We need a hollow rotary feedthrough for our ultra-high-vacuum chambers: something that turns a platen or a robot hub inside, from outside, while leads and cooling tubes pass straight down the middle. Customers keep asking for both at once. Figure on 150 a year. It's a premium product, so performance comes before cost, but no money for show.

It sits between two CF63 ports (ISO 3669) with faces 155 mm apart, ±0.2. The rear face stands still, and its bolt holes must turn to line up with whatever hangs there. The fitter must get M8 x 30 bolts into the front flange from behind without taking anything apart. Leave 43 mm clear down the middle. Our platens have a 50.5 mm recess for a spigot up to 1.5 mm high and six M3 screws on a 57.5 mm circle, and seat 9 mm ahead of the front face, inside the 63.6 mm gasket bore. People turn it by hand or with our stepper kit: M5 bracket screws on a 96 mm circle midway between the flange bolts, and a 25 mm wide T5 belt on 76 teeth, centred 89.5 mm behind the front face. Nothing may swing outside 140 mm diameter, and keep it under 8 kg.

It turns endlessly both ways, up to 400 rpm lightly loaded. It should pass at least 7 Nm, and with 2 Nm on the platen the shaft may lag by 1.5 degrees at most. An overload mustn't break anything. The shaft takes 350 N along its axis either way, and a 7 kN sideways knock at the platen seat, standing still. By hand you set it to a degree, reset zero anywhere, and lock it without tools against 7 Nm. It works down to 1e-9 mbar, with no pump of its own, and bakes at 200 °C with only the motor removed. We'll service these, so the bearings inside must come out without cutting anything.

# The design

**What the vacuum and the bake rule out**

Motion has to cross the vacuum wall endlessly, round an open bore. Pumped sliding seals need a pump and put polymer in a 200 °C bake. A magnetic fluid seal has an oil that won't stand that bake. A bellows wobble drive has a bent shaft that sweeps through the very space the leads need.

So magnets pull through a solid wall. Nothing slides through the vacuum boundary, and an overload makes the poles slip to the next pair. The price is springiness: the shaft lags the hand.

**Stacking everything round the bore**

The platen's 50.5 mm recess sets the inside. A 50.45 spigot with a 48.5 bore keeps a wall of 0.98 and beats the 43 asked for. Outward from there, by diameter:

- bearing journals for a 55 bore
- a carrier, 57 under the magnets
- a soft iron-like flux ring, flats 61 apart
- inner magnets, to 67 across their faces
- a sealing sleeve, 68.3 to 69.3
- the fixed wall, 70 to 79.95
- outer magnets, faces 81.4 apart
- a steel thimble, to 104.95

The wall looks thick. One bar needs almost nothing: 0.1 MPa x 40 / 5 = 0.8 MPa of hoop stress. But the rotor enters through the 72 mm front bearing seat, and the outer magnets pass over the 80 mm rear thread. Thinning the wall between those two wouldn't bring the poles much closer. A body welded up round the rotor could have a thin wall, but the inner bearings could then only be reached by cutting. I keep a one-piece body and accept 7.2 mm between the poles.

**How many poles**

Torque follows the sine of the lag times the number of pole pairs. With 18 poles it peaks at 90 / 9 = 10 degrees. I estimate 10 Nm cold and 8.5 Nm at 250 °C. At 10 Nm, a 2 Nm load gives asin(0.2) / 9 = 1.3 degrees of lag.

Twelve poles would need 2 / sin(6 x 1.5°) = 12.8 Nm of breakaway to hold 1.5 degrees. Twenty-four bring the pole pitch down from 13 to 9.7 mm, and field fades across a gap as exp(-π x gap / pitch): 0.10 instead of 0.18. Eighteen is the compromise.

The magnets are samarium cobalt, 35 x 10 x 3 inside and 35 x 12 x 5 outside, because they keep their strength in the bake. The thimble is 420 and the flux ring 430, both magnetic, so they return the flux.

**Keeping glue out of the vacuum**

The inner magnets are bonded, and adhesive would outgas at 1e-9 mbar. A 316L carrier and a 0.5 mm 316L sleeve make a welded can round them. The flux ring grows less than the carrier: 57 x 6e-6 x 180 = 0.06 mm, inside 0.1 of play. Two tabs take its torque to the carrier, and two 3 mm spring pins take that to the shaft: 10 Nm / 0.055 m = 182 N a pin.

**Carrying the knock at the platen**

The seat lies 22 mm ahead of the middle of the front bearings, and the rear bearing 107.5 behind it. A 7 kN knock puts 7 x 129.5 / 107.5 = 8.4 kN on the front. One deep-groove bearing there would have little in hand and would leave play along the axis, so I use a matched pair of angular contact bearings, back to back, 55 x 72 x 9 each. A single 55 x 68 x 7 bearing steadies the rear. All three run on dry film.

One M55 x 1 nut clamps the three inner rings and the carrier against the shaft's shoulder. A wave spring pushes the rear outer ring forward, which also holds the front pair against its retaining ring.

**Letting steels grow apart**

In the bake a 316L journal outgrows a 440C ring of 55 bore by about 0.06 mm. Journals are therefore 0.02 under size, outer rings have 0.03 of room, and the deep-groove bearings have extra play. The thimble is of a steel that grows with its bearing rings, so these can be pressed in. Their inner rings are slip fits on the body, with a second wave spring behind the rear one. Hot, the body outgrows that fit by 80 x 6e-6 x 180 - 0.05 = 0.04 mm, which the extra play takes up.

**Turning, reading and locking by hand**

The pulley carries the belt teeth, a plain grip and a hub for the scale. Four M5 screws grip the thimble; slacken them and the pulley turns to a new zero. The scale band has 360 ticks, 0.99 mm apart on 114 diameter, read against a line on the still rear flange. The brake's knob hides about 7 ticks on each side of its screw, so one line would leave those unreadable. A second, shorter line stands 20 degrees round from the first; when the knob covers the first, the second is at least 20 - 7 = 13 ticks from the screw.

For the lock, a plain screw against the body would mark it and hold little. Instead an M4 thumb screw wedges a bronze pad into a 50 degree vee. With 0.4 Nm on the knob, thrust is about 0.4 / (0.15 x 0.004) = 670 N, and the vee multiplies friction by 1 / sin 25° = 2.4. A flank of 25 degrees doesn't jam below a friction of 0.47. One turn lifts the pad 0.7 mm.

**Two flanges, one of them turning**

The front flange is part of the body. Behind it, 39 mm stays free before the thimble's retaining ring, enough for an M8 x 30 with its 8 mm head, and the 79 mm neck clears 13 mm washers.

The rear flange must go on last, since every ring on the air side passes over that end. A split ring flange would do it, but one solid ring on an M80 x 1 thread is stiffer. Half a bolt pitch of turning moves it only 22.5 / 360 = 0.06 mm. The knife edge stays on the body, so the thread is outside the vacuum. Its M8 holes are blind, so no bolt reaches the turning scale.

**Making 150 a year**

Nearly everything is round, and 150 a year pays for no moulds or dies. Parts are turned, then milled, drilled and tapped. That asks for thread reliefs, round-ended slots and flats that run right through. The belt teeth stand above the grip, so a hob runs out freely. Body and shaft are electropolished. Bearings, magnets, wave springs, retaining rings, pins and set screws are bought.

**Putting it together**

1. Bond flux ring and magnets on the carrier, weld on the sleeve and leak test the can.
2. Load the shaft from the rear: front pair, pins, can, rear bearing, nut, set screw.
3. Drop the wave spring into the body, slide the rotor in from the front and wind in its retaining ring.
4. Bond the outer magnets in the thimble and press in its bearings. Wind on the front ring, slide the thimble on under restraint, then add spring and rear ring.
5. Fit pulley, brake spring, pad, scale band and thumb screw. Tighten the pulley's screws with the brake on, which centres the pad.
6. Screw on and lock the rear flange.

**Check against the brief**

- Faces 155 ±0.2, rear holes that line up: met; 155, and 0.06 of shift leaves 0.14 for machining.
- Bolt access, platen and stepper kit: met; 38 mm of bolt in 39, a 50.45 spigot in 50.5, a 62.5 plate in 63.6, and 27 mm of teeth for the 25 mm belt. The pulley has no flanges, so the kit's own pulley must guide the belt.
- Clear bore 43: met, 48.5.
- Swing 140: met in use, 127.7 over the rim of the released knob.
- Mass 8 kg: met, about 6.9.
- Endless rotation: met. 400 rpm: to be tested; I estimate 0.3 Nm of eddy drag at 500 rpm.
- 7 Nm, and 1.5 degrees at 2 Nm: to be tested; the estimates are 8.5 to 10 Nm and 1.3 degrees cold. The 8.5 is for 250 °C; at the 200 asked for I estimate 8.8 Nm, and asin(2 / 8.8) / 9 = 1.46 degrees. The scale shows the thimble, so the lag isn't on it.
- Harmless overload: met, the poles slip at about 10 Nm, only 182 / 4.5 = 40 MPa in a pin.
- 350 N along the axis: met both ways, but above 100 N rearward the shaft shifts 0.15 mm. With the spring, 450 N is 54 N a ball and 2 MPa on the ring's groove; 316L bears 170.
- 7 kN knock: to be tested. The first row of balls takes most of it; first compare its static rating with the 8.4 kN.
- Setting to a degree: met without load, by the second line where the knob covers the first; under load the lag comes on top. The second line reads 20 degrees off the first, which you must allow for. The scale has no figures, so you count ticks from the thumb screw. Free zero: met at any angle, but slackening the pulley's screws takes a hex key; ask the buyer if that's still "by hand".
- Lock against 7 Nm: to be tested; it needs a friction of about 0.11 in the dry vee. The brake holds the thimble, so at 7 Nm the platen still gives asin(0.7) / 9 = 4.9 degrees on the field. Whether that counts as locked is open.
- 1e-9 mbar: to be tested. No pump of its own: met.
- 200 °C bake: to be tested. Preload in the front pair rises steeply until it cools; work it out before release, and if it's too high, grind the front journals smaller. A polyurethane belt won't stand the heat and is trapped between the ports, so the kit needs one that opens.
- Inner bearings out without cutting: met; one retaining ring frees the rotor, then nut, can and pins come off.
- Cost: not costed.

design.py (build123d, millimetres) builds the pieces and their assembly, and ends with product, the parts list, where each made piece names the folder of its shop programs. Its other words: bodies: what moves as one, the first standing still; joins: how the copies of a body hold; joints: a tree, each at 0 in the pose drawn; holds_by: the pair that keeps a setting, or hand, or load; stops: copies that meet at the end of a range; couples: gears, screws, belts and cables; followers: pushed along until they touch; springs: their two ends; order: each copy with the way it comes from, and how far; show: about six seconds of the product at work; stands: false if it is held, hung or bolted down; mounted: what a wall, door or bench holds; comes_out: pulls right out; part_of: the larger machine; carries: the load of its use; yearly: how many are made in a year; spec: the ratings, loads, sizes and flows of such a product.

FILE: design.py
"""Hollow magnetically coupled rotary feedthrough, CF63, 48.5 bore."""
from math import cos, radians, sin, sqrt, tan

from build123d import *


# Places (_AT) are measured from the front flange face toward the rear.
LENGTH, OUTSIDE_D = 155, 114
EDGE = 0.3  # broken edges
FIT = 0.05  # slip fits; it comes off the inner piece
SNUG = 0.02
TIGHT = 0.02  # M6 bores round the thimble's turning bearing rings
EASY = 0.03  # G7 bores round standing bearing rings
M3, M4, M5, M8, M55, M80 = 3, 4, 5, 8, 55, 80
PITCH = {M3: 0.5, M4: 0.7, M5: 0.8, M8: 1.25, M55: 1, M80: 1}
CLEAR = {M4: 4.3, M8: 8.4}

# CF63 faces (ISO 3669), front and rear
FLANGE_T, BOLTS, BOLT_PCD = 17.4, 8, 92.2
RECESS_D, FLOOR_DEPTH = 82.5, 1.2
RECESS_FILLET = 0.5  # foot of the front recess wall
KNIFE_D, KNIFE_FOOT_D, KNIFE_DEPTH, KNIFE_ANGLE = 77.2, 76.8, 0.65, 20
KIT_PCD = 96  # M5 holes for a motor bracket
LEAK_W, LEAK_DEPTH, LEAK_ANGLE = 2, 1, 225  # leak-test grooves

# Open ball bearings: bore, outside, width, ball, balls
THIMBLE_BEARING = SEAT_D, THIMBLE_BORE, THIMBLE_BEARING_W, *_ = 80, 100, 10, 5.5, 32
FRONT_BEARING = SHAFT_D, FRONT_SEAT_D, FRONT_BEARING_W, *_ = 55, 72, 9, 4.8, 32
REAR_BEARING = _, REAR_SEAT_D, REAR_BEARING_W, *_ = SHAFT_D, 68, 7, 3.5, 28
FRONT_BEARING_AT, REAR_BEARING_AT = 4, 117
# A matched back-to-back pair, preloaded by the shaft nut, takes the side load and thrust both ways
PAIR_END_AT, PAIR_FLOAT = FRONT_BEARING_AT + 2 * FRONT_BEARING_W, 0.15

# Light-duty spiral retaining rings and wave springs
BORE_GROOVE_D, BORE_RING_WALL, BORE_RING_T = 74, 3.6, 0.8
BODY_GROOVE_D, BODY_RING_WALL, BODY_RING_T = 77.8, 4, 1
RING_PLAY, RING_GAP = 0.2, 4
WAVE_T, WAVE_WALL, WAVE_BITE = 0.8, 2.6, 0.3
SHAFT_SPRING = _, SHAFT_SPRING_H, _ = 62.4, 3.5, 4  # bore, fitted height, waves
THIMBLE_SPRING = _, THIMBLE_SPRING_H, _ = 80.4, 2.5, 6

# Coupling: 18 poles a rotor, north and south in turn, 7.2 apart through the wall.
POLES, MAGNET_L = 18, 35
INNER_W, INNER_T, INNER_SEAT_R = 10, 3, 30.5
OUTER_W, OUTER_T, OUTER_SEAT_R = 12, 5, 45.7

# Thimble: it returns the flux, and slides off over the body's rear end with its magnets and both bearings
NOSE_AT, NOSE_D, THIMBLE_L = FLANGE_T + 40, 105, 60
CORNER_R = 11  # the round corners between its flats key the magnets
TRACK_D, TRACK_W = 104, 6  # groove under the pulley's set screws
MAGNET_AT, THIMBLE_END_AT = NOSE_AT + THIMBLE_L / 2, NOSE_AT + THIMBLE_L

# Pulley for a T5 belt (ISO 17396, low-backlash SE gap), pitch diameter 121.
# Its hub carries scale and brake; with its four set screws slack it turns on the thimble to set zero
PULLEY_AT, TEETH_W, PULLEY_D, TEETH = 76, 27, 120.1, 76
GAP_W, GAP_DEPTH, GAP_FLANK, TIP_R = 2.96, 1.25, 25, 0.6
DRIVE_AT, DRIVE_ANGLE, DRIVE_SCREWS = PULLEY_AT + TEETH_W / 2, 30, 4  # the first screw's angle from the brake
DRIVE_SPOT_D, DRIVE_SPOT_DEPTH, DRIVE_SCREW_L = 6, 2, 6
HUB_D, HUB_BORE, HUB_L, SPRING_ROOM_D, SPRING_ROOM_L, WEB_PLAY = 100, 81, 11, 88, 4.6, 0.6

# Scale band
BAND_AT, BAND_W, BAND_SCREWS, BAND_SCREW_L = 121, 11.6, 3, 5
TICKS, TICK_DEPTH, TICK_VEE = 360, 0.15, 60  # one a degree
TICK_L = {10: 3, 5: 2.3, 1: 1.6}  # every tenth, every fifth, the others
BRAKE_AT = BAND_AT + BAND_W / 2

# Shaft; its nut, tightened to 40 Nm, clamps the three inner rings and the carrier against the shoulder
BORE, SPIGOT_D, SPIGOT_L = 48.5, 50.45, 1.5
PLATE_AT, PLATE_D, PLATE_T, LOAD_HOLES, LOAD_PCD = -9, 62.5, 7, 6, 57.5
UNDERCUT_D, SHOULDER_D, SHOULDER_AT, WAIST = 53.5, 58, 2, (28, 112)
NUT_AT, NUT_D, NUT_T, NUT_SCREW_Z, NUT_SCREW_L = REAR_BEARING_AT + REAR_BEARING_W, 61, 7, 4, 3
RUN_OUT, SHAFT_END_AT = (NUT_AT - 0.5, NUT_AT + 1.5), NUT_AT + NUT_T
PIN_AT, PINS, PIN_D, PIN_L, PIN_WALL = 25, 2, 3, 6, 0.6  # spring pins by which the carrier drives the shaft

# Carrier and sleeve make a can of 316L alone; the flux ring has room inside it for a bake
CARRIER_BORE, CARRIER_D, CORE_D, FLUX_BORE = SHAFT_D + EASY, 58.5, 57, 57.1
SLEEVE_BORE, SLEEVE_D, CHEEK_T, SLEEVE_END_T = 68.3, 69.3, 6, 3
FLUX_L = MAGNET_L + 0.4
FLUX_AT, CAN_L = MAGNET_AT - FLUX_L / 2, CHEEK_T + FLUX_L + SLEEVE_END_T
KEY_W, KEY_L = 4, 2  # the flux ring's two tabs, and the nut's spanner slots
KEY_FLOOR_D = 56.7  # the keyways' flat floors clear the corners of the curved tabs
FORK_END_AT, VENT_AT, VENT_D = 31, 57, 5  # forks and vents pump out the shaft's waist

# Body; its neck leaves room for M8 socket screws on 13 mm washers, up to 30 long with the thimble on
NECK_D, SEAT_AT = 79, 55
WALL_BORE = 70  # outside, the wall keeps the seats' size and guides the thimble on
BODY_RINGS_AT = NOSE_AT - BODY_RING_T, THIMBLE_END_AT + THIMBLE_SPRING_H
BODY_GROOVES_AT = BODY_RINGS_AT[0], BODY_RINGS_AT[1] - RING_PLAY
BORE_RING_AT = FRONT_BEARING_AT - BORE_RING_T
THROAT_D, THROAT_AT = 62, NUT_AT + SHAFT_SPRING_H
PORT_D, PORT_AT = 64, LENGTH - 21.9
LIP_D, LIP_AT = 78.7, LENGTH - 1.6  # the rear knife edge stands clear of the thread

# The rotatable rear flange is one ring, screwed on the body (M80 x 1, with MoS2 paste).
# Half a bolt pitch moves it 0.06; two set screws in the thread's relief lock it
REAR_T, BOLT_THREAD_L, BOLT_HOLE_L = 22, 16, 19
INDEX_L = {0: 5, 20: 3}  # by angle; the short line serves while the knob hides the long one
LOCK_AT, LOCK_W, LOCK_D, LOCK_ANGLE, LOCK_SCREW_L, LOCK_THREAD_L = 136.8, 4.4, 78, -45, 10, 8
THREAD_AT = LOCK_AT + LOCK_W / 2

# Brake: the screw wedges a bronze pad into a vee round the body, and a spring lifts it out again.
KNOB_D, KNOB_T = 19, 3.5  # its knurl is drawn smooth
SHANK_L, RELIEF_D, RELIEF_L, POINT_D = 11.5, 3, 1.5, 2  # M4
VEE_D, VEE_W, VEE_FLANK = 75, 2.4, 25  # at its floor
PAD_L, PAD_HEAD_T, PAD_PLAY, PAD_SHUT_R = 9.5, 1, 0.1, 38
GUIDE_D, POCKET_D, POCKET_R = 5, 7.2, 43  # the pad's stepped hole in the hub
COIL_D, COIL_WIRE, COIL_TURNS, COIL_FREE_L = 6.6, 0.5, 3, 8
BRAKE_GAP = PITCH[M4]  # released by one turn
PAD_R = PAD_SHUT_R + BRAKE_GAP
COIL_L, KNOB_R = PAD_R + PAD_L - PAD_HEAD_T - POCKET_R, PAD_R + PAD_L + SHANK_L

AXIS_HEIGHT, ROTOR_ANGLE = PULLEY_D / 2, 15


def section(points):
    """Half section of a turned piece, from (diameter, z) corners."""
    with BuildSketch(Plane.XZ) as half:
        Polygon(*[(d / 2, z) for d, z in points], align=None)
    return half.sketch


def ring(bore, d, z0, z1, mode=Mode.ADD):
    revolve(section([(bore, z0), (d, z0), (d, z1), (bore, z1)]), Axis.Z, mode=mode)


def rims(builder, *diameters):
    """The circular edges of these diameters, from low z to high."""
    circles = builder.edges().filter_by(GeomType.CIRCLE).sort_by(Axis.Z)
    return [e for e in circles if any(abs(2 * e.radius - d) < 0.01 for d in diameters)]


def radial(r, z, angle=0):
    """A place on a radius, with its z axis pointing outward."""
    return Rot(0, 0, angle) * Pos(r, 0, z) * Rot(0, 90, 0)


def cross_holes(d, r0, r1, z, angles):
    """Radial holes between two radii."""
    with Locations([radial((r0 + r1) / 2, z, a) for a in angles]):
        Cylinder(d / 2, r1 - r0, mode=Mode.SUBTRACT)


def spaced(count, offset=0):
    """Even angles round the axis, starting at this part of a pitch."""
    return [(i + offset) * 360 / count for i in range(count)]


def keyways(width, floor_r, z0, z1):
    """Two opposite slots along the axis, between the centres of their round ends."""
    with BuildSketch(*[radial(floor_r, (z0 + z1) / 2, a) for a in spaced(2)]) as slots:
        SlotCenterToCenter(z1 - z0, width)
    extrude(slots.sketch, floor_r, mode=Mode.SUBTRACT)


def flank_depth(d):
    return KNIFE_DEPTH + (d - KNIFE_D) / 2 * tan(radians(KNIFE_ANGLE))


def knife_recess(bore):
    """The CF63 gasket recess as (diameter, depth) corners."""
    return [(bore, 0), (RECESS_D, 0), (RECESS_D, flank_depth(RECESS_D)),
            (KNIFE_D, KNIFE_DEPTH), (KNIFE_FOOT_D, FLOOR_DEPTH), (bore, FLOOR_DEPTH)]


def leak_groove():
    with Locations(Rot(0, 0, LEAK_ANGLE) * Pos(RECESS_D / 2 - 1, 0)):
        Box(OUTSIDE_D, LEAK_W, 2 * LEAK_DEPTH, align=(Align.MIN, Align.CENTER, Align.CENTER), mode=Mode.SUBTRACT)


def vee(d):
    """The brake's groove out to a diameter, as (diameter, z) corners about its middle."""
    mouth = VEE_W + (d - VEE_D) * tan(radians(VEE_FLANK))
    return [(d, mouth / 2), (VEE_D, VEE_W / 2), (VEE_D, -VEE_W / 2), (d, -mouth / 2)]


def tick_section():
    """The vee of an engraved line, on the x axis."""
    r, side = OUTSIDE_D / 2, 2 * TICK_DEPTH * tan(radians(TICK_VEE / 2))
    return [(r - TICK_DEPTH, 0), (r + TICK_DEPTH, -side), (r + TICK_DEPTH, side)]


def tick_length(angle):
    return next(length for step, length in TICK_L.items() if angle % step == 0)


def make_body():
    seat_d, shoulder_at = SEAT_D - FIT, PAIR_END_AT + PAIR_FLOAT
    front_bore, rear_bore = FRONT_SEAT_D + EASY, REAR_SEAT_D + EASY
    with BuildPart() as body:
        revolve(section([
            (front_bore, 0), (OUTSIDE_D, 0), (OUTSIDE_D, FLANGE_T), (NECK_D, FLANGE_T), (NECK_D, SEAT_AT - 1),
            (seat_d, SEAT_AT), (seat_d, LIP_AT - PITCH[M80]), (LIP_D, LIP_AT), (LIP_D, LENGTH), (PORT_D, LENGTH),
            (PORT_D, PORT_AT), (THROAT_D, PORT_AT), (THROAT_D, THROAT_AT), (rear_bore, THROAT_AT),
            (rear_bore, REAR_BEARING_AT - 1), (WALL_BORE, REAR_BEARING_AT - 3),
            (WALL_BORE, shoulder_at), (front_bore, shoulder_at)]), Axis.Z)
        chamfer(rims(body, OUTSIDE_D), EDGE)
        # Knife edges
        revolve(section(knife_recess(FRONT_SEAT_D)), Axis.Z, mode=Mode.SUBTRACT)
        fillet(rims(body, RECESS_D)[-1], RECESS_FILLET)
        revolve(section([(d, LENGTH - z) for d, z in knife_recess(PORT_D)]), Axis.Z, mode=Mode.SUBTRACT)
        # Brake vee, thread relief and ring grooves
        revolve(section([(d, BRAKE_AT + z) for d, z in vee(HUB_BORE)]), Axis.Z, mode=Mode.SUBTRACT)
        ring(LOCK_D, OUTSIDE_D, THREAD_AT - LOCK_W, THREAD_AT, Mode.SUBTRACT)
        for z in BODY_GROOVES_AT:
            ring(BODY_GROOVE_D, OUTSIDE_D, z, z + BODY_RING_T + RING_PLAY, Mode.SUBTRACT)
        ring(WALL_BORE, BORE_GROOVE_D, BORE_RING_AT, BORE_RING_AT + BORE_RING_T + RING_PLAY, Mode.SUBTRACT)
        with PolarLocations(BOLT_PCD / 2, BOLTS):
            Hole(CLEAR[M8] / 2)
        with PolarLocations(KIT_PCD / 2, BOLTS, 180 / BOLTS):
            Hole(M5 / 2)
        leak_groove()
    return body.part


def make_shaft():
    journal_d, plate_back = SHAFT_D - SNUG, PLATE_AT + PLATE_T
    with BuildPart() as shaft:
        revolve(section([
            (BORE, PLATE_AT - SPIGOT_L), (SPIGOT_D, PLATE_AT - SPIGOT_L), (SPIGOT_D, PLATE_AT),
            (PLATE_D, PLATE_AT), (PLATE_D, plate_back), (UNDERCUT_D, plate_back), (UNDERCUT_D, SHOULDER_AT),
            (SHOULDER_D, SHOULDER_AT), (SHOULDER_D, FRONT_BEARING_AT), (journal_d, FRONT_BEARING_AT),
            (journal_d, WAIST[0]), (UNDERCUT_D, WAIST[0] + 2), (UNDERCUT_D, WAIST[1] - 2), (journal_d, WAIST[1]),
            (journal_d, SHAFT_END_AT - PITCH[M55]), (UNDERCUT_D, SHAFT_END_AT), (BORE, SHAFT_END_AT)]), Axis.Z)
        chamfer(rims(shaft, PLATE_D, BORE) + rims(shaft, SPIGOT_D)[:1], EDGE)
        ring(UNDERCUT_D, SHOULDER_D, *RUN_OUT, Mode.SUBTRACT)
        with Locations((0, 0, plate_back - PLATE_T / 2)), PolarLocations(LOAD_PCD / 2, LOAD_HOLES):
            Cylinder(M3 / 2, PLATE_T, mode=Mode.SUBTRACT)
        cross_holes(PIN_D, BORE / 4, SHAFT_D, PIN_AT, spaced(PINS))
    return shaft.part


def make_shaft_nut():
    with BuildPart() as nut:
        ring(M55, NUT_D, 0, NUT_T)
        chamfer(rims(nut, NUT_D)[0], EDGE)
        with Locations((0, 0, NUT_T)):
            Box(KEY_W, 2 * NUT_D, 2 * KEY_L, mode=Mode.SUBTRACT)
        cross_holes(M3, BORE / 2, NUT_D, NUT_SCREW_Z, [0])
    return nut.part


def make_carrier():
    with BuildPart() as carrier:
        ring(CARRIER_BORE, CORE_D, PAIR_END_AT, REAR_BEARING_AT)
        ring(CORE_D, CARRIER_D, PAIR_END_AT, FLUX_AT)
        ring(CORE_D, SLEEVE_BORE - FIT, FLUX_AT - CHEEK_T, FLUX_AT)
        keyways(KEY_W, KEY_FLOOR_D / 2, FLUX_AT - KEY_L, FLUX_AT + KEY_W)
        keyways(PIN_D, BORE / 2, PAIR_END_AT, FORK_END_AT)
        cross_holes(VENT_D, BORE / 2, CARRIER_D, VENT_AT, spaced(2))
    return carrier.part


def make_flux_ring():
    with BuildPart() as flux_ring:
        with BuildSketch() as outline:  # a flat under each magnet
            RegularPolygon(INNER_SEAT_R, POLES, major_radius=False)
            Circle(FLUX_BORE / 2, mode=Mode.SUBTRACT)
        extrude(amount=FLUX_L)
        with BuildSketch():
            add(outline.sketch)
            Rectangle(SLEEVE_D, KEY_W - FIT, mode=Mode.INTERSECT)
        extrude(amount=-KEY_L)
    return flux_ring.part


def make_sleeve():
    with BuildPart() as sleeve:
        ring(SLEEVE_BORE, SLEEVE_D, 0, CAN_L)
        ring(CORE_D + FIT, SLEEVE_BORE, CAN_L - SLEEVE_END_T, CAN_L)
    return sleeve.part


def make_thimble():
    bore, track = THIMBLE_BORE - TIGHT, DRIVE_AT - NOSE_AT
    with BuildPart() as thimble:
        ring(0, NOSE_D - FIT, 0, THIMBLE_L)
        with BuildSketch() as flats:  # one under each magnet
            RegularPolygon(OUTER_SEAT_R, POLES, major_radius=False)
            fillet(flats.vertices(), CORNER_R)
        extrude(amount=THIMBLE_L, mode=Mode.SUBTRACT)
        for z in (0, THIMBLE_L - THIMBLE_BEARING_W):
            ring(0, bore, z, z + THIMBLE_BEARING_W, Mode.SUBTRACT)
        ends = thimble.faces().sort_by(Axis.Z)
        chamfer(ends[0].edges() + ends[-1].edges(), EDGE)
        ring(TRACK_D, OUTSIDE_D, track - TRACK_W / 2, track + TRACK_W / 2, Mode.SUBTRACT)
    return thimble.part


def make_pulley():
    r, web_at, room_at = PULLEY_D / 2, THIMBLE_END_AT + WEB_PLAY, THIMBLE_END_AT + SPRING_ROOM_L
    with BuildPart() as pulley:
        revolve(section([(d, z - PULLEY_AT) for d, z in [
            (NOSE_D, PULLEY_AT), (OUTSIDE_D, PULLEY_AT), (OUTSIDE_D, BAND_AT), (HUB_D - FIT, BAND_AT),
            (HUB_D - FIT, BAND_AT + HUB_L), (HUB_BORE, BAND_AT + HUB_L), (HUB_BORE, room_at),
            (SPRING_ROOM_D, room_at), (SPRING_ROOM_D, web_at), (NOSE_D, web_at)]]), Axis.Z)
        chamfer([rims(pulley, NOSE_D)[0], rims(pulley, OUTSIDE_D)[-1], *pulley.faces().sort_by(Axis.Z)[-1].edges()], EDGE)
        with BuildSketch() as teeth:
            Circle(r)
            with PolarLocations(r - GAP_DEPTH / 2, TEETH):
                Trapezoid(GAP_W, GAP_DEPTH, 90 - GAP_FLANK, rotation=90, mode=Mode.SUBTRACT)
            fillet(teeth.vertices().filter_by(lambda v: Vector(v).length > r - GAP_DEPTH / 2), TIP_R)
            Circle(OUTSIDE_D / 2, mode=Mode.SUBTRACT)
        extrude(amount=TEETH_W)
        with Locations([radial(r, TEETH_W / 2, a) for a in spaced(DRIVE_SCREWS)]):
            CounterBoreHole(M5 / 2, DRIVE_SPOT_D / 2, DRIVE_SPOT_DEPTH, r / 2)
        cross_holes(GUIDE_D, VEE_D / 2, HUB_D, BRAKE_AT - PULLEY_AT, [-DRIVE_ANGLE])
        cross_holes(POCKET_D, POCKET_R, HUB_D, BRAKE_AT - PULLEY_AT, [-DRIVE_ANGLE])
    return pulley.part


def make_scale_band():
    with BuildPart() as band:
        ring(HUB_D, OUTSIDE_D, 0, BAND_W)
        chamfer(rims(band, HUB_D, OUTSIDE_D), EDGE)
        cross_holes(M4, HUB_BORE / 2, OUTSIDE_D, BAND_W / 2, [0])
        cross_holes(M5, HUB_BORE / 2, OUTSIDE_D, BAND_W / 2, spaced(BAND_SCREWS, 0.5))
        for length in TICK_L.values():
            with BuildSketch(Plane.XY.offset(BAND_W)):
                with Locations([Rot(0, 0, a) for a in spaced(TICKS) if tick_length(a) == length]):
                    Polygon(*tick_section(), align=None)
            extrude(amount=-length, mode=Mode.SUBTRACT)
    return band.part


def make_rear_flange():
    recess, relief = flank_depth(RECESS_D), THREAD_AT - LENGTH
    with BuildPart() as flange:
        revolve(section([
            (HUB_BORE, -REAR_T), (OUTSIDE_D, -REAR_T), (OUTSIDE_D, 0), (RECESS_D, 0),
            (RECESS_D, -recess), (M80, -recess), (M80, relief), (HUB_BORE, relief)]), Axis.Z)
        chamfer(rims(flange, OUTSIDE_D), EDGE)
        with PolarLocations(BOLT_PCD / 2, BOLTS, 180 / BOLTS):  # blind, so that no bolt reaches what turns
            Hole(M8 / 2, BOLT_THREAD_L)
            Hole(round(M8 - PITCH[M8], 1) / 2, BOLT_HOLE_L)
        locks = LOCK_AT - LENGTH, [LOCK_ANGLE + a for a in spaced(2)]
        cross_holes(M4, LOCK_D / 2, OUTSIDE_D, *locks)
        cross_holes(CLEAR[M4], HUB_BORE / 2 + LOCK_THREAD_L, OUTSIDE_D, *locks)
        leak_groove()
        for angle, length in INDEX_L.items():
            with BuildSketch(Plane.XY.offset(-REAR_T)):
                with Locations([Rot(0, 0, angle)]):
                    Polygon(*tick_section(), align=None)
            extrude(amount=length, mode=Mode.SUBTRACT)
    return flange.part


def make_thumb_screw():
    with BuildPart() as screw:
        revolve(section([
            (0, KNOB_T), (KNOB_D, KNOB_T), (KNOB_D, 0), (RELIEF_D, 0), (RELIEF_D, -RELIEF_L), (M4, -RELIEF_L),
            (M4, (M4 - POINT_D) / 2 - SHANK_L), (POINT_D, -SHANK_L), (0, -SHANK_L)]), Axis.Z)
        chamfer(rims(screw, KNOB_D), EDGE)
    return screw.part


def make_brake_pad():
    with BuildPart() as pad:
        ring(0, GUIDE_D - PAD_PLAY, 0, PAD_L)
        ring(0, POCKET_D - PAD_PLAY, PAD_L - PAD_HEAD_T, PAD_L)
        with BuildSketch(Plane.XZ):
            Polygon(*[(x, d / 2 - PAD_SHUT_R) for d, x in vee(HUB_D)], align=None)
        extrude(amount=POCKET_D, both=True, mode=Mode.INTERSECT)
    return pad.part


def make_brake_spring():  # the coil's envelope
    with BuildPart() as spring:
        ring(COIL_D - 2 * COIL_WIRE, COIL_D, 0, COIL_L)
    return spring.part


def make_magnet(width, thickness):
    with BuildPart() as magnet:
        Box(thickness, width, MAGNET_L)
    return magnet.part


def make_bearing(bore, d, width, ball, balls, turning="inner", angular=False):  # balls and cage go with the turning ring
    pitch_d, gap, races = (bore + d) / 2, 0.7 * ball, []
    for name, span in (("inner", (bore, pitch_d - gap)), ("outer", (pitch_d + gap, d))):
        with BuildPart() as race:
            ring(*span, 0, width)
            chamfer(rims(race, bore, d), EDGE)
            if name == turning:
                ring(pitch_d - gap / 3, pitch_d + gap / 3, (width - ball / 2) / 2, (width + ball / 2) / 2)
                with Locations((0, 0, width / 2)), PolarLocations(pitch_d / 2, balls):
                    Sphere(ball / 2)
            else:
                with Locations((0, 0, width / 2)):
                    Torus(pitch_d / 2, ball / 2 + FIT, mode=Mode.SUBTRACT)
                if angular:  # the outer ring's low shoulder
                    ring(bore, pitch_d + ball - FIT, 0, width / 2, Mode.SUBTRACT)
        races.append(race.part)
    return races


def make_retaining_ring(groove_d, wall, t):  # two flat turns are drawn as one slit ring
    with BuildPart() as retainer:
        ring(groove_d, groove_d + 2 * wall, 0, t)
        Box(groove_d, RING_GAP, 2 * t, align=(Align.MAX, Align.CENTER, Align.CENTER), mode=Mode.SUBTRACT)
    return retainer.part


def make_spring_pin():  # ISO 8752, 3.4 across when free, drawn as driven
    with BuildPart() as pin:
        ring(PIN_D - 2 * PIN_WALL, PIN_D, -PIN_L / 2, PIN_L / 2)
        chamfer(rims(pin, PIN_D), EDGE)
        Box(PIN_D, EDGE, PIN_L, align=(Align.MAX, Align.CENTER, Align.CENTER), mode=Mode.SUBTRACT)
    return pin.part


def make_wave_spring(bore, fitted, waves):
    # Seated at z = fitted, and drawn a little into the bearing ring that it presses
    low, high = -WAVE_BITE, fitted - WAVE_T
    edges = [Spline([(r * cos(a), r * sin(a), low + (high - low) * cos(waves * a / 2) ** 2)
                     for a in map(radians, spaced(8 * waves))], periodic=True)
             for r in (bore / 2, bore / 2 + WAVE_WALL)]
    with BuildPart() as spring:
        extrude(Face.make_surface_from_curves(*[e.edge() for e in edges]), WAVE_T, dir=(0, 0, 1))
    return spring.part


def make_set_screw(d, length):  # ISO 4026
    with BuildPart() as screw:
        ring(0, d, -length, 0)
        chamfer(screw.edges().sort_by(Axis.Z)[0], 0.12 * d)
        with BuildSketch():
            RegularPolygon(d / 4, 6, major_radius=False)
        extrude(amount=-d / 2, mode=Mode.SUBTRACT)
    return screw.part


def at(place, angle=0):
    """A place on the axis, turned with the rotors."""
    return AXIS * Pos(0, 0, place) * Rot(0, 0, ROTOR_ANGLE + angle)


AXIS = Location(Plane((0, 0, AXIS_HEIGHT), x_dir=(0, 0, 1), z_dir=(1, 0, 0)))
FRONT_BEARINGS = [at(FRONT_BEARING_AT), at(PAIR_END_AT) * Rot(180, 0, 0)]  # low shoulders outward
THIMBLE_BEARINGS = [at(z) for z in (NOSE_AT, THIMBLE_END_AT - THIMBLE_BEARING_W)]
ROTOR_PINS = [at(PIN_AT, a) * radial((BORE + PIN_L) / 2 + FIT, 0) for a in spaced(PINS)]
NUT_SCREW = at(NUT_AT) * radial((SHAFT_D - SNUG) / 2 + NUT_SCREW_L, NUT_SCREW_Z)
PULLEY_SCREWS = [at(DRIVE_AT, DRIVE_ANGLE + a) * radial(TRACK_D / 2 + DRIVE_SCREW_L, 0) for a in spaced(DRIVE_SCREWS)]
SCALE_SCREWS = [at(BRAKE_AT, a) * radial((HUB_D - FIT) / 2 + BAND_SCREW_L, 0) for a in spaced(BAND_SCREWS, 0.5)]
LOCK_SCREWS = [at(LOCK_AT, LOCK_ANGLE + a) * radial(LOCK_D / 2 + LOCK_SCREW_L, 0) for a in spaced(2)]
PAD, COIL, COIL_TOP, BRAKE = (at(BRAKE_AT) * radial(r, 0) for r in (PAD_R, POCKET_R, POCKET_R + COIL_L, KNOB_R))

if __name__ == "__main__":
    inner_magnet, outer_magnet = make_magnet(INNER_W, INNER_T), make_magnet(OUTER_W, OUTER_T)
    front_inner, front_outer = make_bearing(*FRONT_BEARING, angular=True)
    rear_inner, rear_outer = make_bearing(*REAR_BEARING)
    thimble_inner, thimble_outer = make_bearing(*THIMBLE_BEARING, turning="outer")
    poles = [at(MAGNET_AT, a) for a in spaced(POLES, 0.5)]
    assembly = Compound(children=[
        AXIS * make_body(),  # Body-1
        at(0) * make_shaft(),  # Shaft-1
        at(0) * make_carrier(),  # Carrier-1
        at(FLUX_AT) * make_flux_ring(),  # Flux ring-1
        *[pole * Pos(INNER_SEAT_R + INNER_T / 2, 0) * inner_magnet for pole in poles],  # Inner magnet
        at(FLUX_AT - CHEEK_T) * make_sleeve(),  # Sleeve-1
        *[place * make_spring_pin() for place in ROTOR_PINS],  # Rotor pin
        *[place * front_inner for place in FRONT_BEARINGS],  # Front bearing inner
        *[place * front_outer for place in FRONT_BEARINGS],  # Front bearing outer
        at(REAR_BEARING_AT) * rear_inner,  # Rear bearing inner-1
        at(REAR_BEARING_AT) * rear_outer,  # Rear bearing outer-1
        at(NUT_AT) * make_shaft_nut(),  # Shaft nut-1
        NUT_SCREW * make_set_screw(M3, NUT_SCREW_L),  # Nut set screw-1
        at(BORE_RING_AT) * make_retaining_ring(BORE_GROOVE_D, -BORE_RING_WALL, BORE_RING_T),  # Bore retaining ring-1
        at(NUT_AT) * make_wave_spring(*SHAFT_SPRING),  # Shaft wave spring-1
        *[place * thimble_inner for place in THIMBLE_BEARINGS],  # Thimble bearing inner
        *[place * thimble_outer for place in THIMBLE_BEARINGS],  # Thimble bearing outer
        *[at(z) * make_retaining_ring(BODY_GROOVE_D, BODY_RING_WALL, BODY_RING_T) for z in BODY_RINGS_AT],  # Body retaining ring
        at(THIMBLE_END_AT) * make_wave_spring(*THIMBLE_SPRING),  # Thimble wave spring-1
        at(NOSE_AT) * make_thimble(),  # Thimble-1
        *[pole * Pos(OUTER_SEAT_R - OUTER_T / 2, 0) * outer_magnet for pole in poles],  # Outer magnet
        at(PULLEY_AT, DRIVE_ANGLE) * make_pulley(),  # Pulley-1
        *[place * make_set_screw(M5, DRIVE_SCREW_L) for place in PULLEY_SCREWS],  # Pulley screw
        at(BAND_AT) * make_scale_band(),  # Scale band-1
        *[place * make_set_screw(M5, BAND_SCREW_L) for place in SCALE_SCREWS],  # Band set screw
        BRAKE * make_thumb_screw(),  # Thumb screw-1
        COIL * make_brake_spring(),  # Brake spring-1
        PAD * make_brake_pad(),  # Brake pad-1
        at(LENGTH) * make_rear_flange(),  # Rear flange-1
        *[place * make_set_screw(M4, LOCK_SCREW_L) for place in LOCK_SCREWS],  # Flange set screw
    ])

FRONT, REAR = [-1, 0, 0], [1, 0, 0]
BRAKE_SHUT = -360 * BRAKE_GAP / PITCH[M4]
BRAKE_OUT = 360 * (OUTSIDE_D / 2 + SHANK_L - KNOB_R) / PITCH[M4]
PAD_OUT = sqrt(HUB_D ** 2 - (POCKET_D - PAD_PLAY) ** 2) / 2 - PAD_L - PAD_R  # caught under the band, clear of the body


def copies(name, count):
    return [f"{name}-{i}" for i in range(1, count + 1)]


def bearing(name, i=1):
    return [f"{name} bearing {race}-{i}" for race in ("inner", "outer")]


def outward(place):
    return list(place.z_axis.direction)


def put(names, way, travel):
    return {"put": [names] if isinstance(names, str) else names, "from": way, "travel": travel}


def put_radially(name, places):
    return [put(f"{name}-{i}", outward(place), 25) for i, place in enumerate(places, 1)]


def made(folder, material, finish="stainless steel"):
    return {"folder": folder, "material": material, "finish": finish}


def thread(male, d, start, end):
    return {"threads": [{"male": male, "d": d, "pitch": PITCH[d], "from": start, "to": end}]}


def bought(name, **more):
    return {"bought": name, "material": "stainless steel", "finish": "stainless steel", **more}


def bar_magnet(width, thickness, grams):
    return bought(f"Sm2Co17 bar magnet {MAGNET_L} x {width} x {thickness}, 1.05 T, 350 C",
                  material="magnet SmCo", finish="grey steel", grams=grams)


POLISHED = "polished stainless steel"

product = {
    "name": "Hollow magnetic rotary feedthrough, CF63",
    "yearly": 150,
    "pieces": {
        "Body": made("body", "stainless steel 316L", POLISHED) | thread(True, M80, [0, 0, THREAD_AT], [0, 0, LIP_AT]),
        "Shaft": made("shaft", "stainless steel 316L", POLISHED) | thread(True, M55, [0, 0, RUN_OUT[1]], [0, 0, SHAFT_END_AT]),
        "Shaft nut": made("shaft_nut", "stainless steel 316L", "silver") | thread(False, M55, [0, 0, 0], [0, 0, NUT_T]),
        "Carrier": made("carrier", "stainless steel 316L"),
        "Flux ring": made("flux_ring", "stainless steel 430"),
        "Sleeve": made("sleeve", "stainless steel 316L"),
        # The 420 is sold hardened and tempered (QT800), and grows in a bake as the bearing rings do
        "Thimble": made("thimble", "stainless steel 420", POLISHED),
        "Pulley": made("pulley", "stainless steel 420", POLISHED),
        "Scale band": made("scale_band", "stainless steel 420", POLISHED)
        | thread(False, M4, [OUTSIDE_D / 2, 0, BAND_W / 2], [HUB_D / 2, 0, BAND_W / 2]),
        "Thumb screw": made("thumb_screw", "stainless steel 303") | thread(True, M4, [0, 0, -RELIEF_L], [0, 0, -SHANK_L]),
        "Brake pad": made("brake_pad", "phosphor bronze", "bronze"),
        "Brake spring": made("brake_spring", "stainless steel 304"),
        "Rear flange": made("rear_flange", "stainless steel 304", POLISHED)
        | thread(False, M80, [0, 0, THREAD_AT - LENGTH], [0, 0, LIP_AT - LENGTH]),
        "Inner magnet": bar_magnet(INNER_W, INNER_T, 9),
        "Outer magnet": bar_magnet(OUTER_W, OUTER_T, 18),
        **{f"{name} bearing {race}": bought(kind) for race in ("inner", "outer") for name, kind in [
            ("Front", "angular contact ball bearing 71811 C DB, 55 x 72 x 9, 15 degrees, 60 N preload, 440C, dry WS2 film, 250 C"),
            ("Rear", "open ball bearing 61711, 55 x 68 x 7, 440C, C5 play, dry WS2 film, 250 C"),
            ("Thimble", "open ball bearing 61816, 80 x 100 x 10, 440C, C5 play, PFPE lubricant, 250 C")]},
        "Bore retaining ring": bought("spiral retaining ring for bore 72 x 0.8, 316", flexible=True),
        "Body retaining ring": bought("spiral retaining ring for shaft 80 x 1, 316", flexible=True),
        "Shaft wave spring": bought("wave spring washer for bore 68, alloy X-750, 5 free, 100 N at 3.5", flexible=True),
        "Thimble wave spring": bought("wave spring washer for shaft 80, alloy X-750, 3.6 free, 250 N at 2.5", flexible=True),
        "Rotor pin": bought(f"slotted spring pin ISO 8752 {PIN_D} x {PIN_L}, A2"),
        "Nut set screw": bought(f"ISO4026 M3x{NUT_SCREW_L}"),
        "Pulley screw": bought(f"ISO4026 M5x{DRIVE_SCREW_L}"),
        "Band set screw": bought(f"ISO4026 M5x{BAND_SCREW_L}", finish="blackened steel"),
        "Flange set screw": bought(f"ISO4026 M4x{LOCK_SCREW_L}"),
    },
    "bodies": {
        "body": ["Body-1"],
        "thimble": ["Thimble-1", "Pulley-1", "Scale band-1", *copies("Outer magnet", POLES), *copies("Pulley screw", DRIVE_SCREWS),
                    *copies("Band set screw", BAND_SCREWS), *copies("Thimble bearing outer", 2), "Brake spring-1"],
        "shaft": ["Shaft-1", "Carrier-1", "Flux ring-1", "Sleeve-1", *copies("Inner magnet", POLES), *copies("Rotor pin", PINS),
                  *copies("Front bearing inner", 2), "Rear bearing inner-1", "Shaft nut-1", "Nut set screw-1"],
        "brake": ["Thumb screw-1"],
        "pad": ["Brake pad-1"],
    },
    "joins": [
        # Magnets and the flux ring's tabs are bedded in a 300 C adhesive; none of it sees the vacuum
        *[[name, "Flux ring-1", "glue"] for name in [*copies("Inner magnet", POLES), "Carrier-1"]],
        *[[name, "Thimble-1", "glue"] for name in copies("Outer magnet", POLES)],
        *[[name, "Pulley-1", "glue"] for name in copies("Pulley screw", DRIVE_SCREWS)],
        *[[name, "Scale band-1", "glue"] for name in copies("Band set screw", BAND_SCREWS)],
        ["Sleeve-1", "Carrier-1", "weld"],
        *[[name, "Body-1", "snap"] for name in ["Bore retaining ring-1", *copies("Body retaining ring", 2)]],
        *[[name, "Thimble-1", "press"] for name in copies("Thimble bearing outer", 2)],
        *[[name, "Shaft-1", "press"] for name in copies("Rotor pin", PINS)],
    ],
    "joints": [
        {"name": "drive", "type": "hinge", "on": "body", "moves": "thimble", "at": [MAGNET_AT, 0, AXIS_HEIGHT], "axis": REAR,
         "holds_by": ["Brake pad-1", "Body-1"]},  # only while the thumb screw is tight
        {"name": "output", "type": "hinge", "on": "body", "moves": "shaft", "at": [MAGNET_AT, 0, AXIS_HEIGHT], "axis": REAR},
        {"name": "brake", "type": "screw", "on": "thimble", "moves": "brake", "at": list(BRAKE.position),
         "axis": outward(BRAKE), "pitch": PITCH[M4], "range": [BRAKE_SHUT, BRAKE_OUT], "comes_out": True},
        {"name": "pad", "type": "slide", "on": "thimble", "moves": "pad", "at": list(COIL.position),
         "axis": outward(BRAKE), "range": [-BRAKE_GAP, PAD_OUT]},
    ],
    "stops": [{"joint": "brake", "at": BRAKE_SHUT, "between": ["Thumb screw-1", "Brake pad-1"]},
              {"joint": "pad", "at": -BRAKE_GAP, "between": ["Brake pad-1", "Body-1"]},
              {"joint": "pad", "at": PAD_OUT, "between": ["Brake pad-1", "Scale band-1"]}],
    "followers": [{"joint": "pad", "between": ["Brake pad-1", "Thumb screw-1"], "toward": 1}],
    "springs": [{"copy": "Brake spring-1", "from": ["thimble", list(COIL.position)], "to": ["pad", list(COIL_TOP.position)]}],
    "couples": [{"follows": "output", "drive": "drive", "ratio": 1, "between": ["Inner magnet-1", "Outer magnet-1"]}],
    "order": [
        {"group": "can", "steps": [
            {"put": ["Carrier-1"]}, put("Flux ring-1", REAR, 55),
            *[put(name, REAR, 55) for name in copies("Inner magnet", POLES)], put("Sleeve-1", REAR, 60)]},
        {"group": "rotor", "steps": [
            {"put": ["Shaft-1"]}, put(bearing("Front", 1), REAR, 135), put(bearing("Front", 2), REAR, 125),
            *put_radially("Rotor pin", ROTOR_PINS), put("@can", REAR, 115), put(bearing("Rear"), REAR, 20),
            put("Shaft nut-1", REAR, 10), *put_radially("Nut set screw", [NUT_SCREW])]},
        {"group": "thimble", "steps": [
            {"put": ["Thimble-1"]}, put(copies("Outer magnet", POLES), REAR, 55),
            put(bearing("Thimble", 1), FRONT, 15), put(bearing("Thimble", 2), REAR, 15)]},
        {"put": ["Body-1"]},
        put("Shaft wave spring-1", FRONT, 135), put("@rotor", FRONT, 135), put("Bore retaining ring-1", FRONT, 20),
        # A plastic plug in the port guards the rear knife edge and leads the bearings on, until the flange is fitted
        put("Body retaining ring-1", REAR, 105), put("@thimble", REAR, 105),
        put("Thimble wave spring-1", REAR, 45), put("Body retaining ring-2", REAR, 45),
        put("Pulley-1", REAR, 85), put("Brake spring-1", outward(BRAKE), 25), put("Brake pad-1", outward(BRAKE), 25),
        put("Scale band-1", REAR, 40), *put_radially("Band set screw", SCALE_SCREWS), put("Thumb screw-1", outward(BRAKE), 25),
        # The pulley's screws are tightened with the brake on, which centres the pad in its vee
        *put_radially("Pulley screw", PULLEY_SCREWS),
        put("Rear flange-1", REAR, 30), *put_radially("Flange set screw", LOCK_SCREWS),
    ],
    "show": [{"move": {"drive": 135}, "seconds": 1.3}, {"move": {"drive": -165}, "seconds": 2.4},
             {"move": {"drive": 0}, "seconds": 1.4}, {"move": {"brake": BRAKE_SHUT}, "seconds": 1}],
    "stands": False, "mounted": ["Body-1"], "part_of": "vacuum chamber",
    "carries": [{"on": ["Shaft-1"], "newtons": 415, "way": FRONT}],
    "spec": {
        "mates": [["Body-1", "CF63 flange", [0, 0, AXIS_HEIGHT], FRONT],
                  ["Rear flange-1", "CF63 flange", [LENGTH, 0, AXIS_HEIGHT], REAR],
                  ["Shaft-1", f"PCD {LOAD_PCD}"], ["Body-1", f"PCD {KIT_PCD}"], ["Pulley-1", "T5 belt"]],
        # The geared stepper that pulls the belt is a separate kit
        "work": [{"drive": "drive", "by": "motor", "out": "output", "travel": 360, "newtons": 8000, "rated": 16800}],
        "vacuum": ["Body-1", "Shaft-1", "Carrier-1", "Sleeve-1", "Shaft nut-1", "Nut set screw-1", *copies("Rotor pin", PINS),
                   *bearing("Front", 1), *bearing("Front", 2), *bearing("Rear"), "Bore retaining ring-1", "Shaft wave spring-1"],
        "mbar": 1e-10, "bake_c": 250, "rpm": 500, "grams": 6900,
        "size": [LENGTH - PLATE_AT + SPIGOT_L, PULLEY_D, None],
        # The body holds vacuum, so its 1 bar presses from outside
        "loads": [{"joint": "drive", "newton_metres": 8}, {"joint": "output", "newton_metres": 8}, {"in": "Body-1", "bar": 1},
                  {"on": "Shaft-1", "newtons": 8300, "way": [0, 0, -1], "at": [PLATE_AT, 0, AXIS_HEIGHT]}],
    },
}
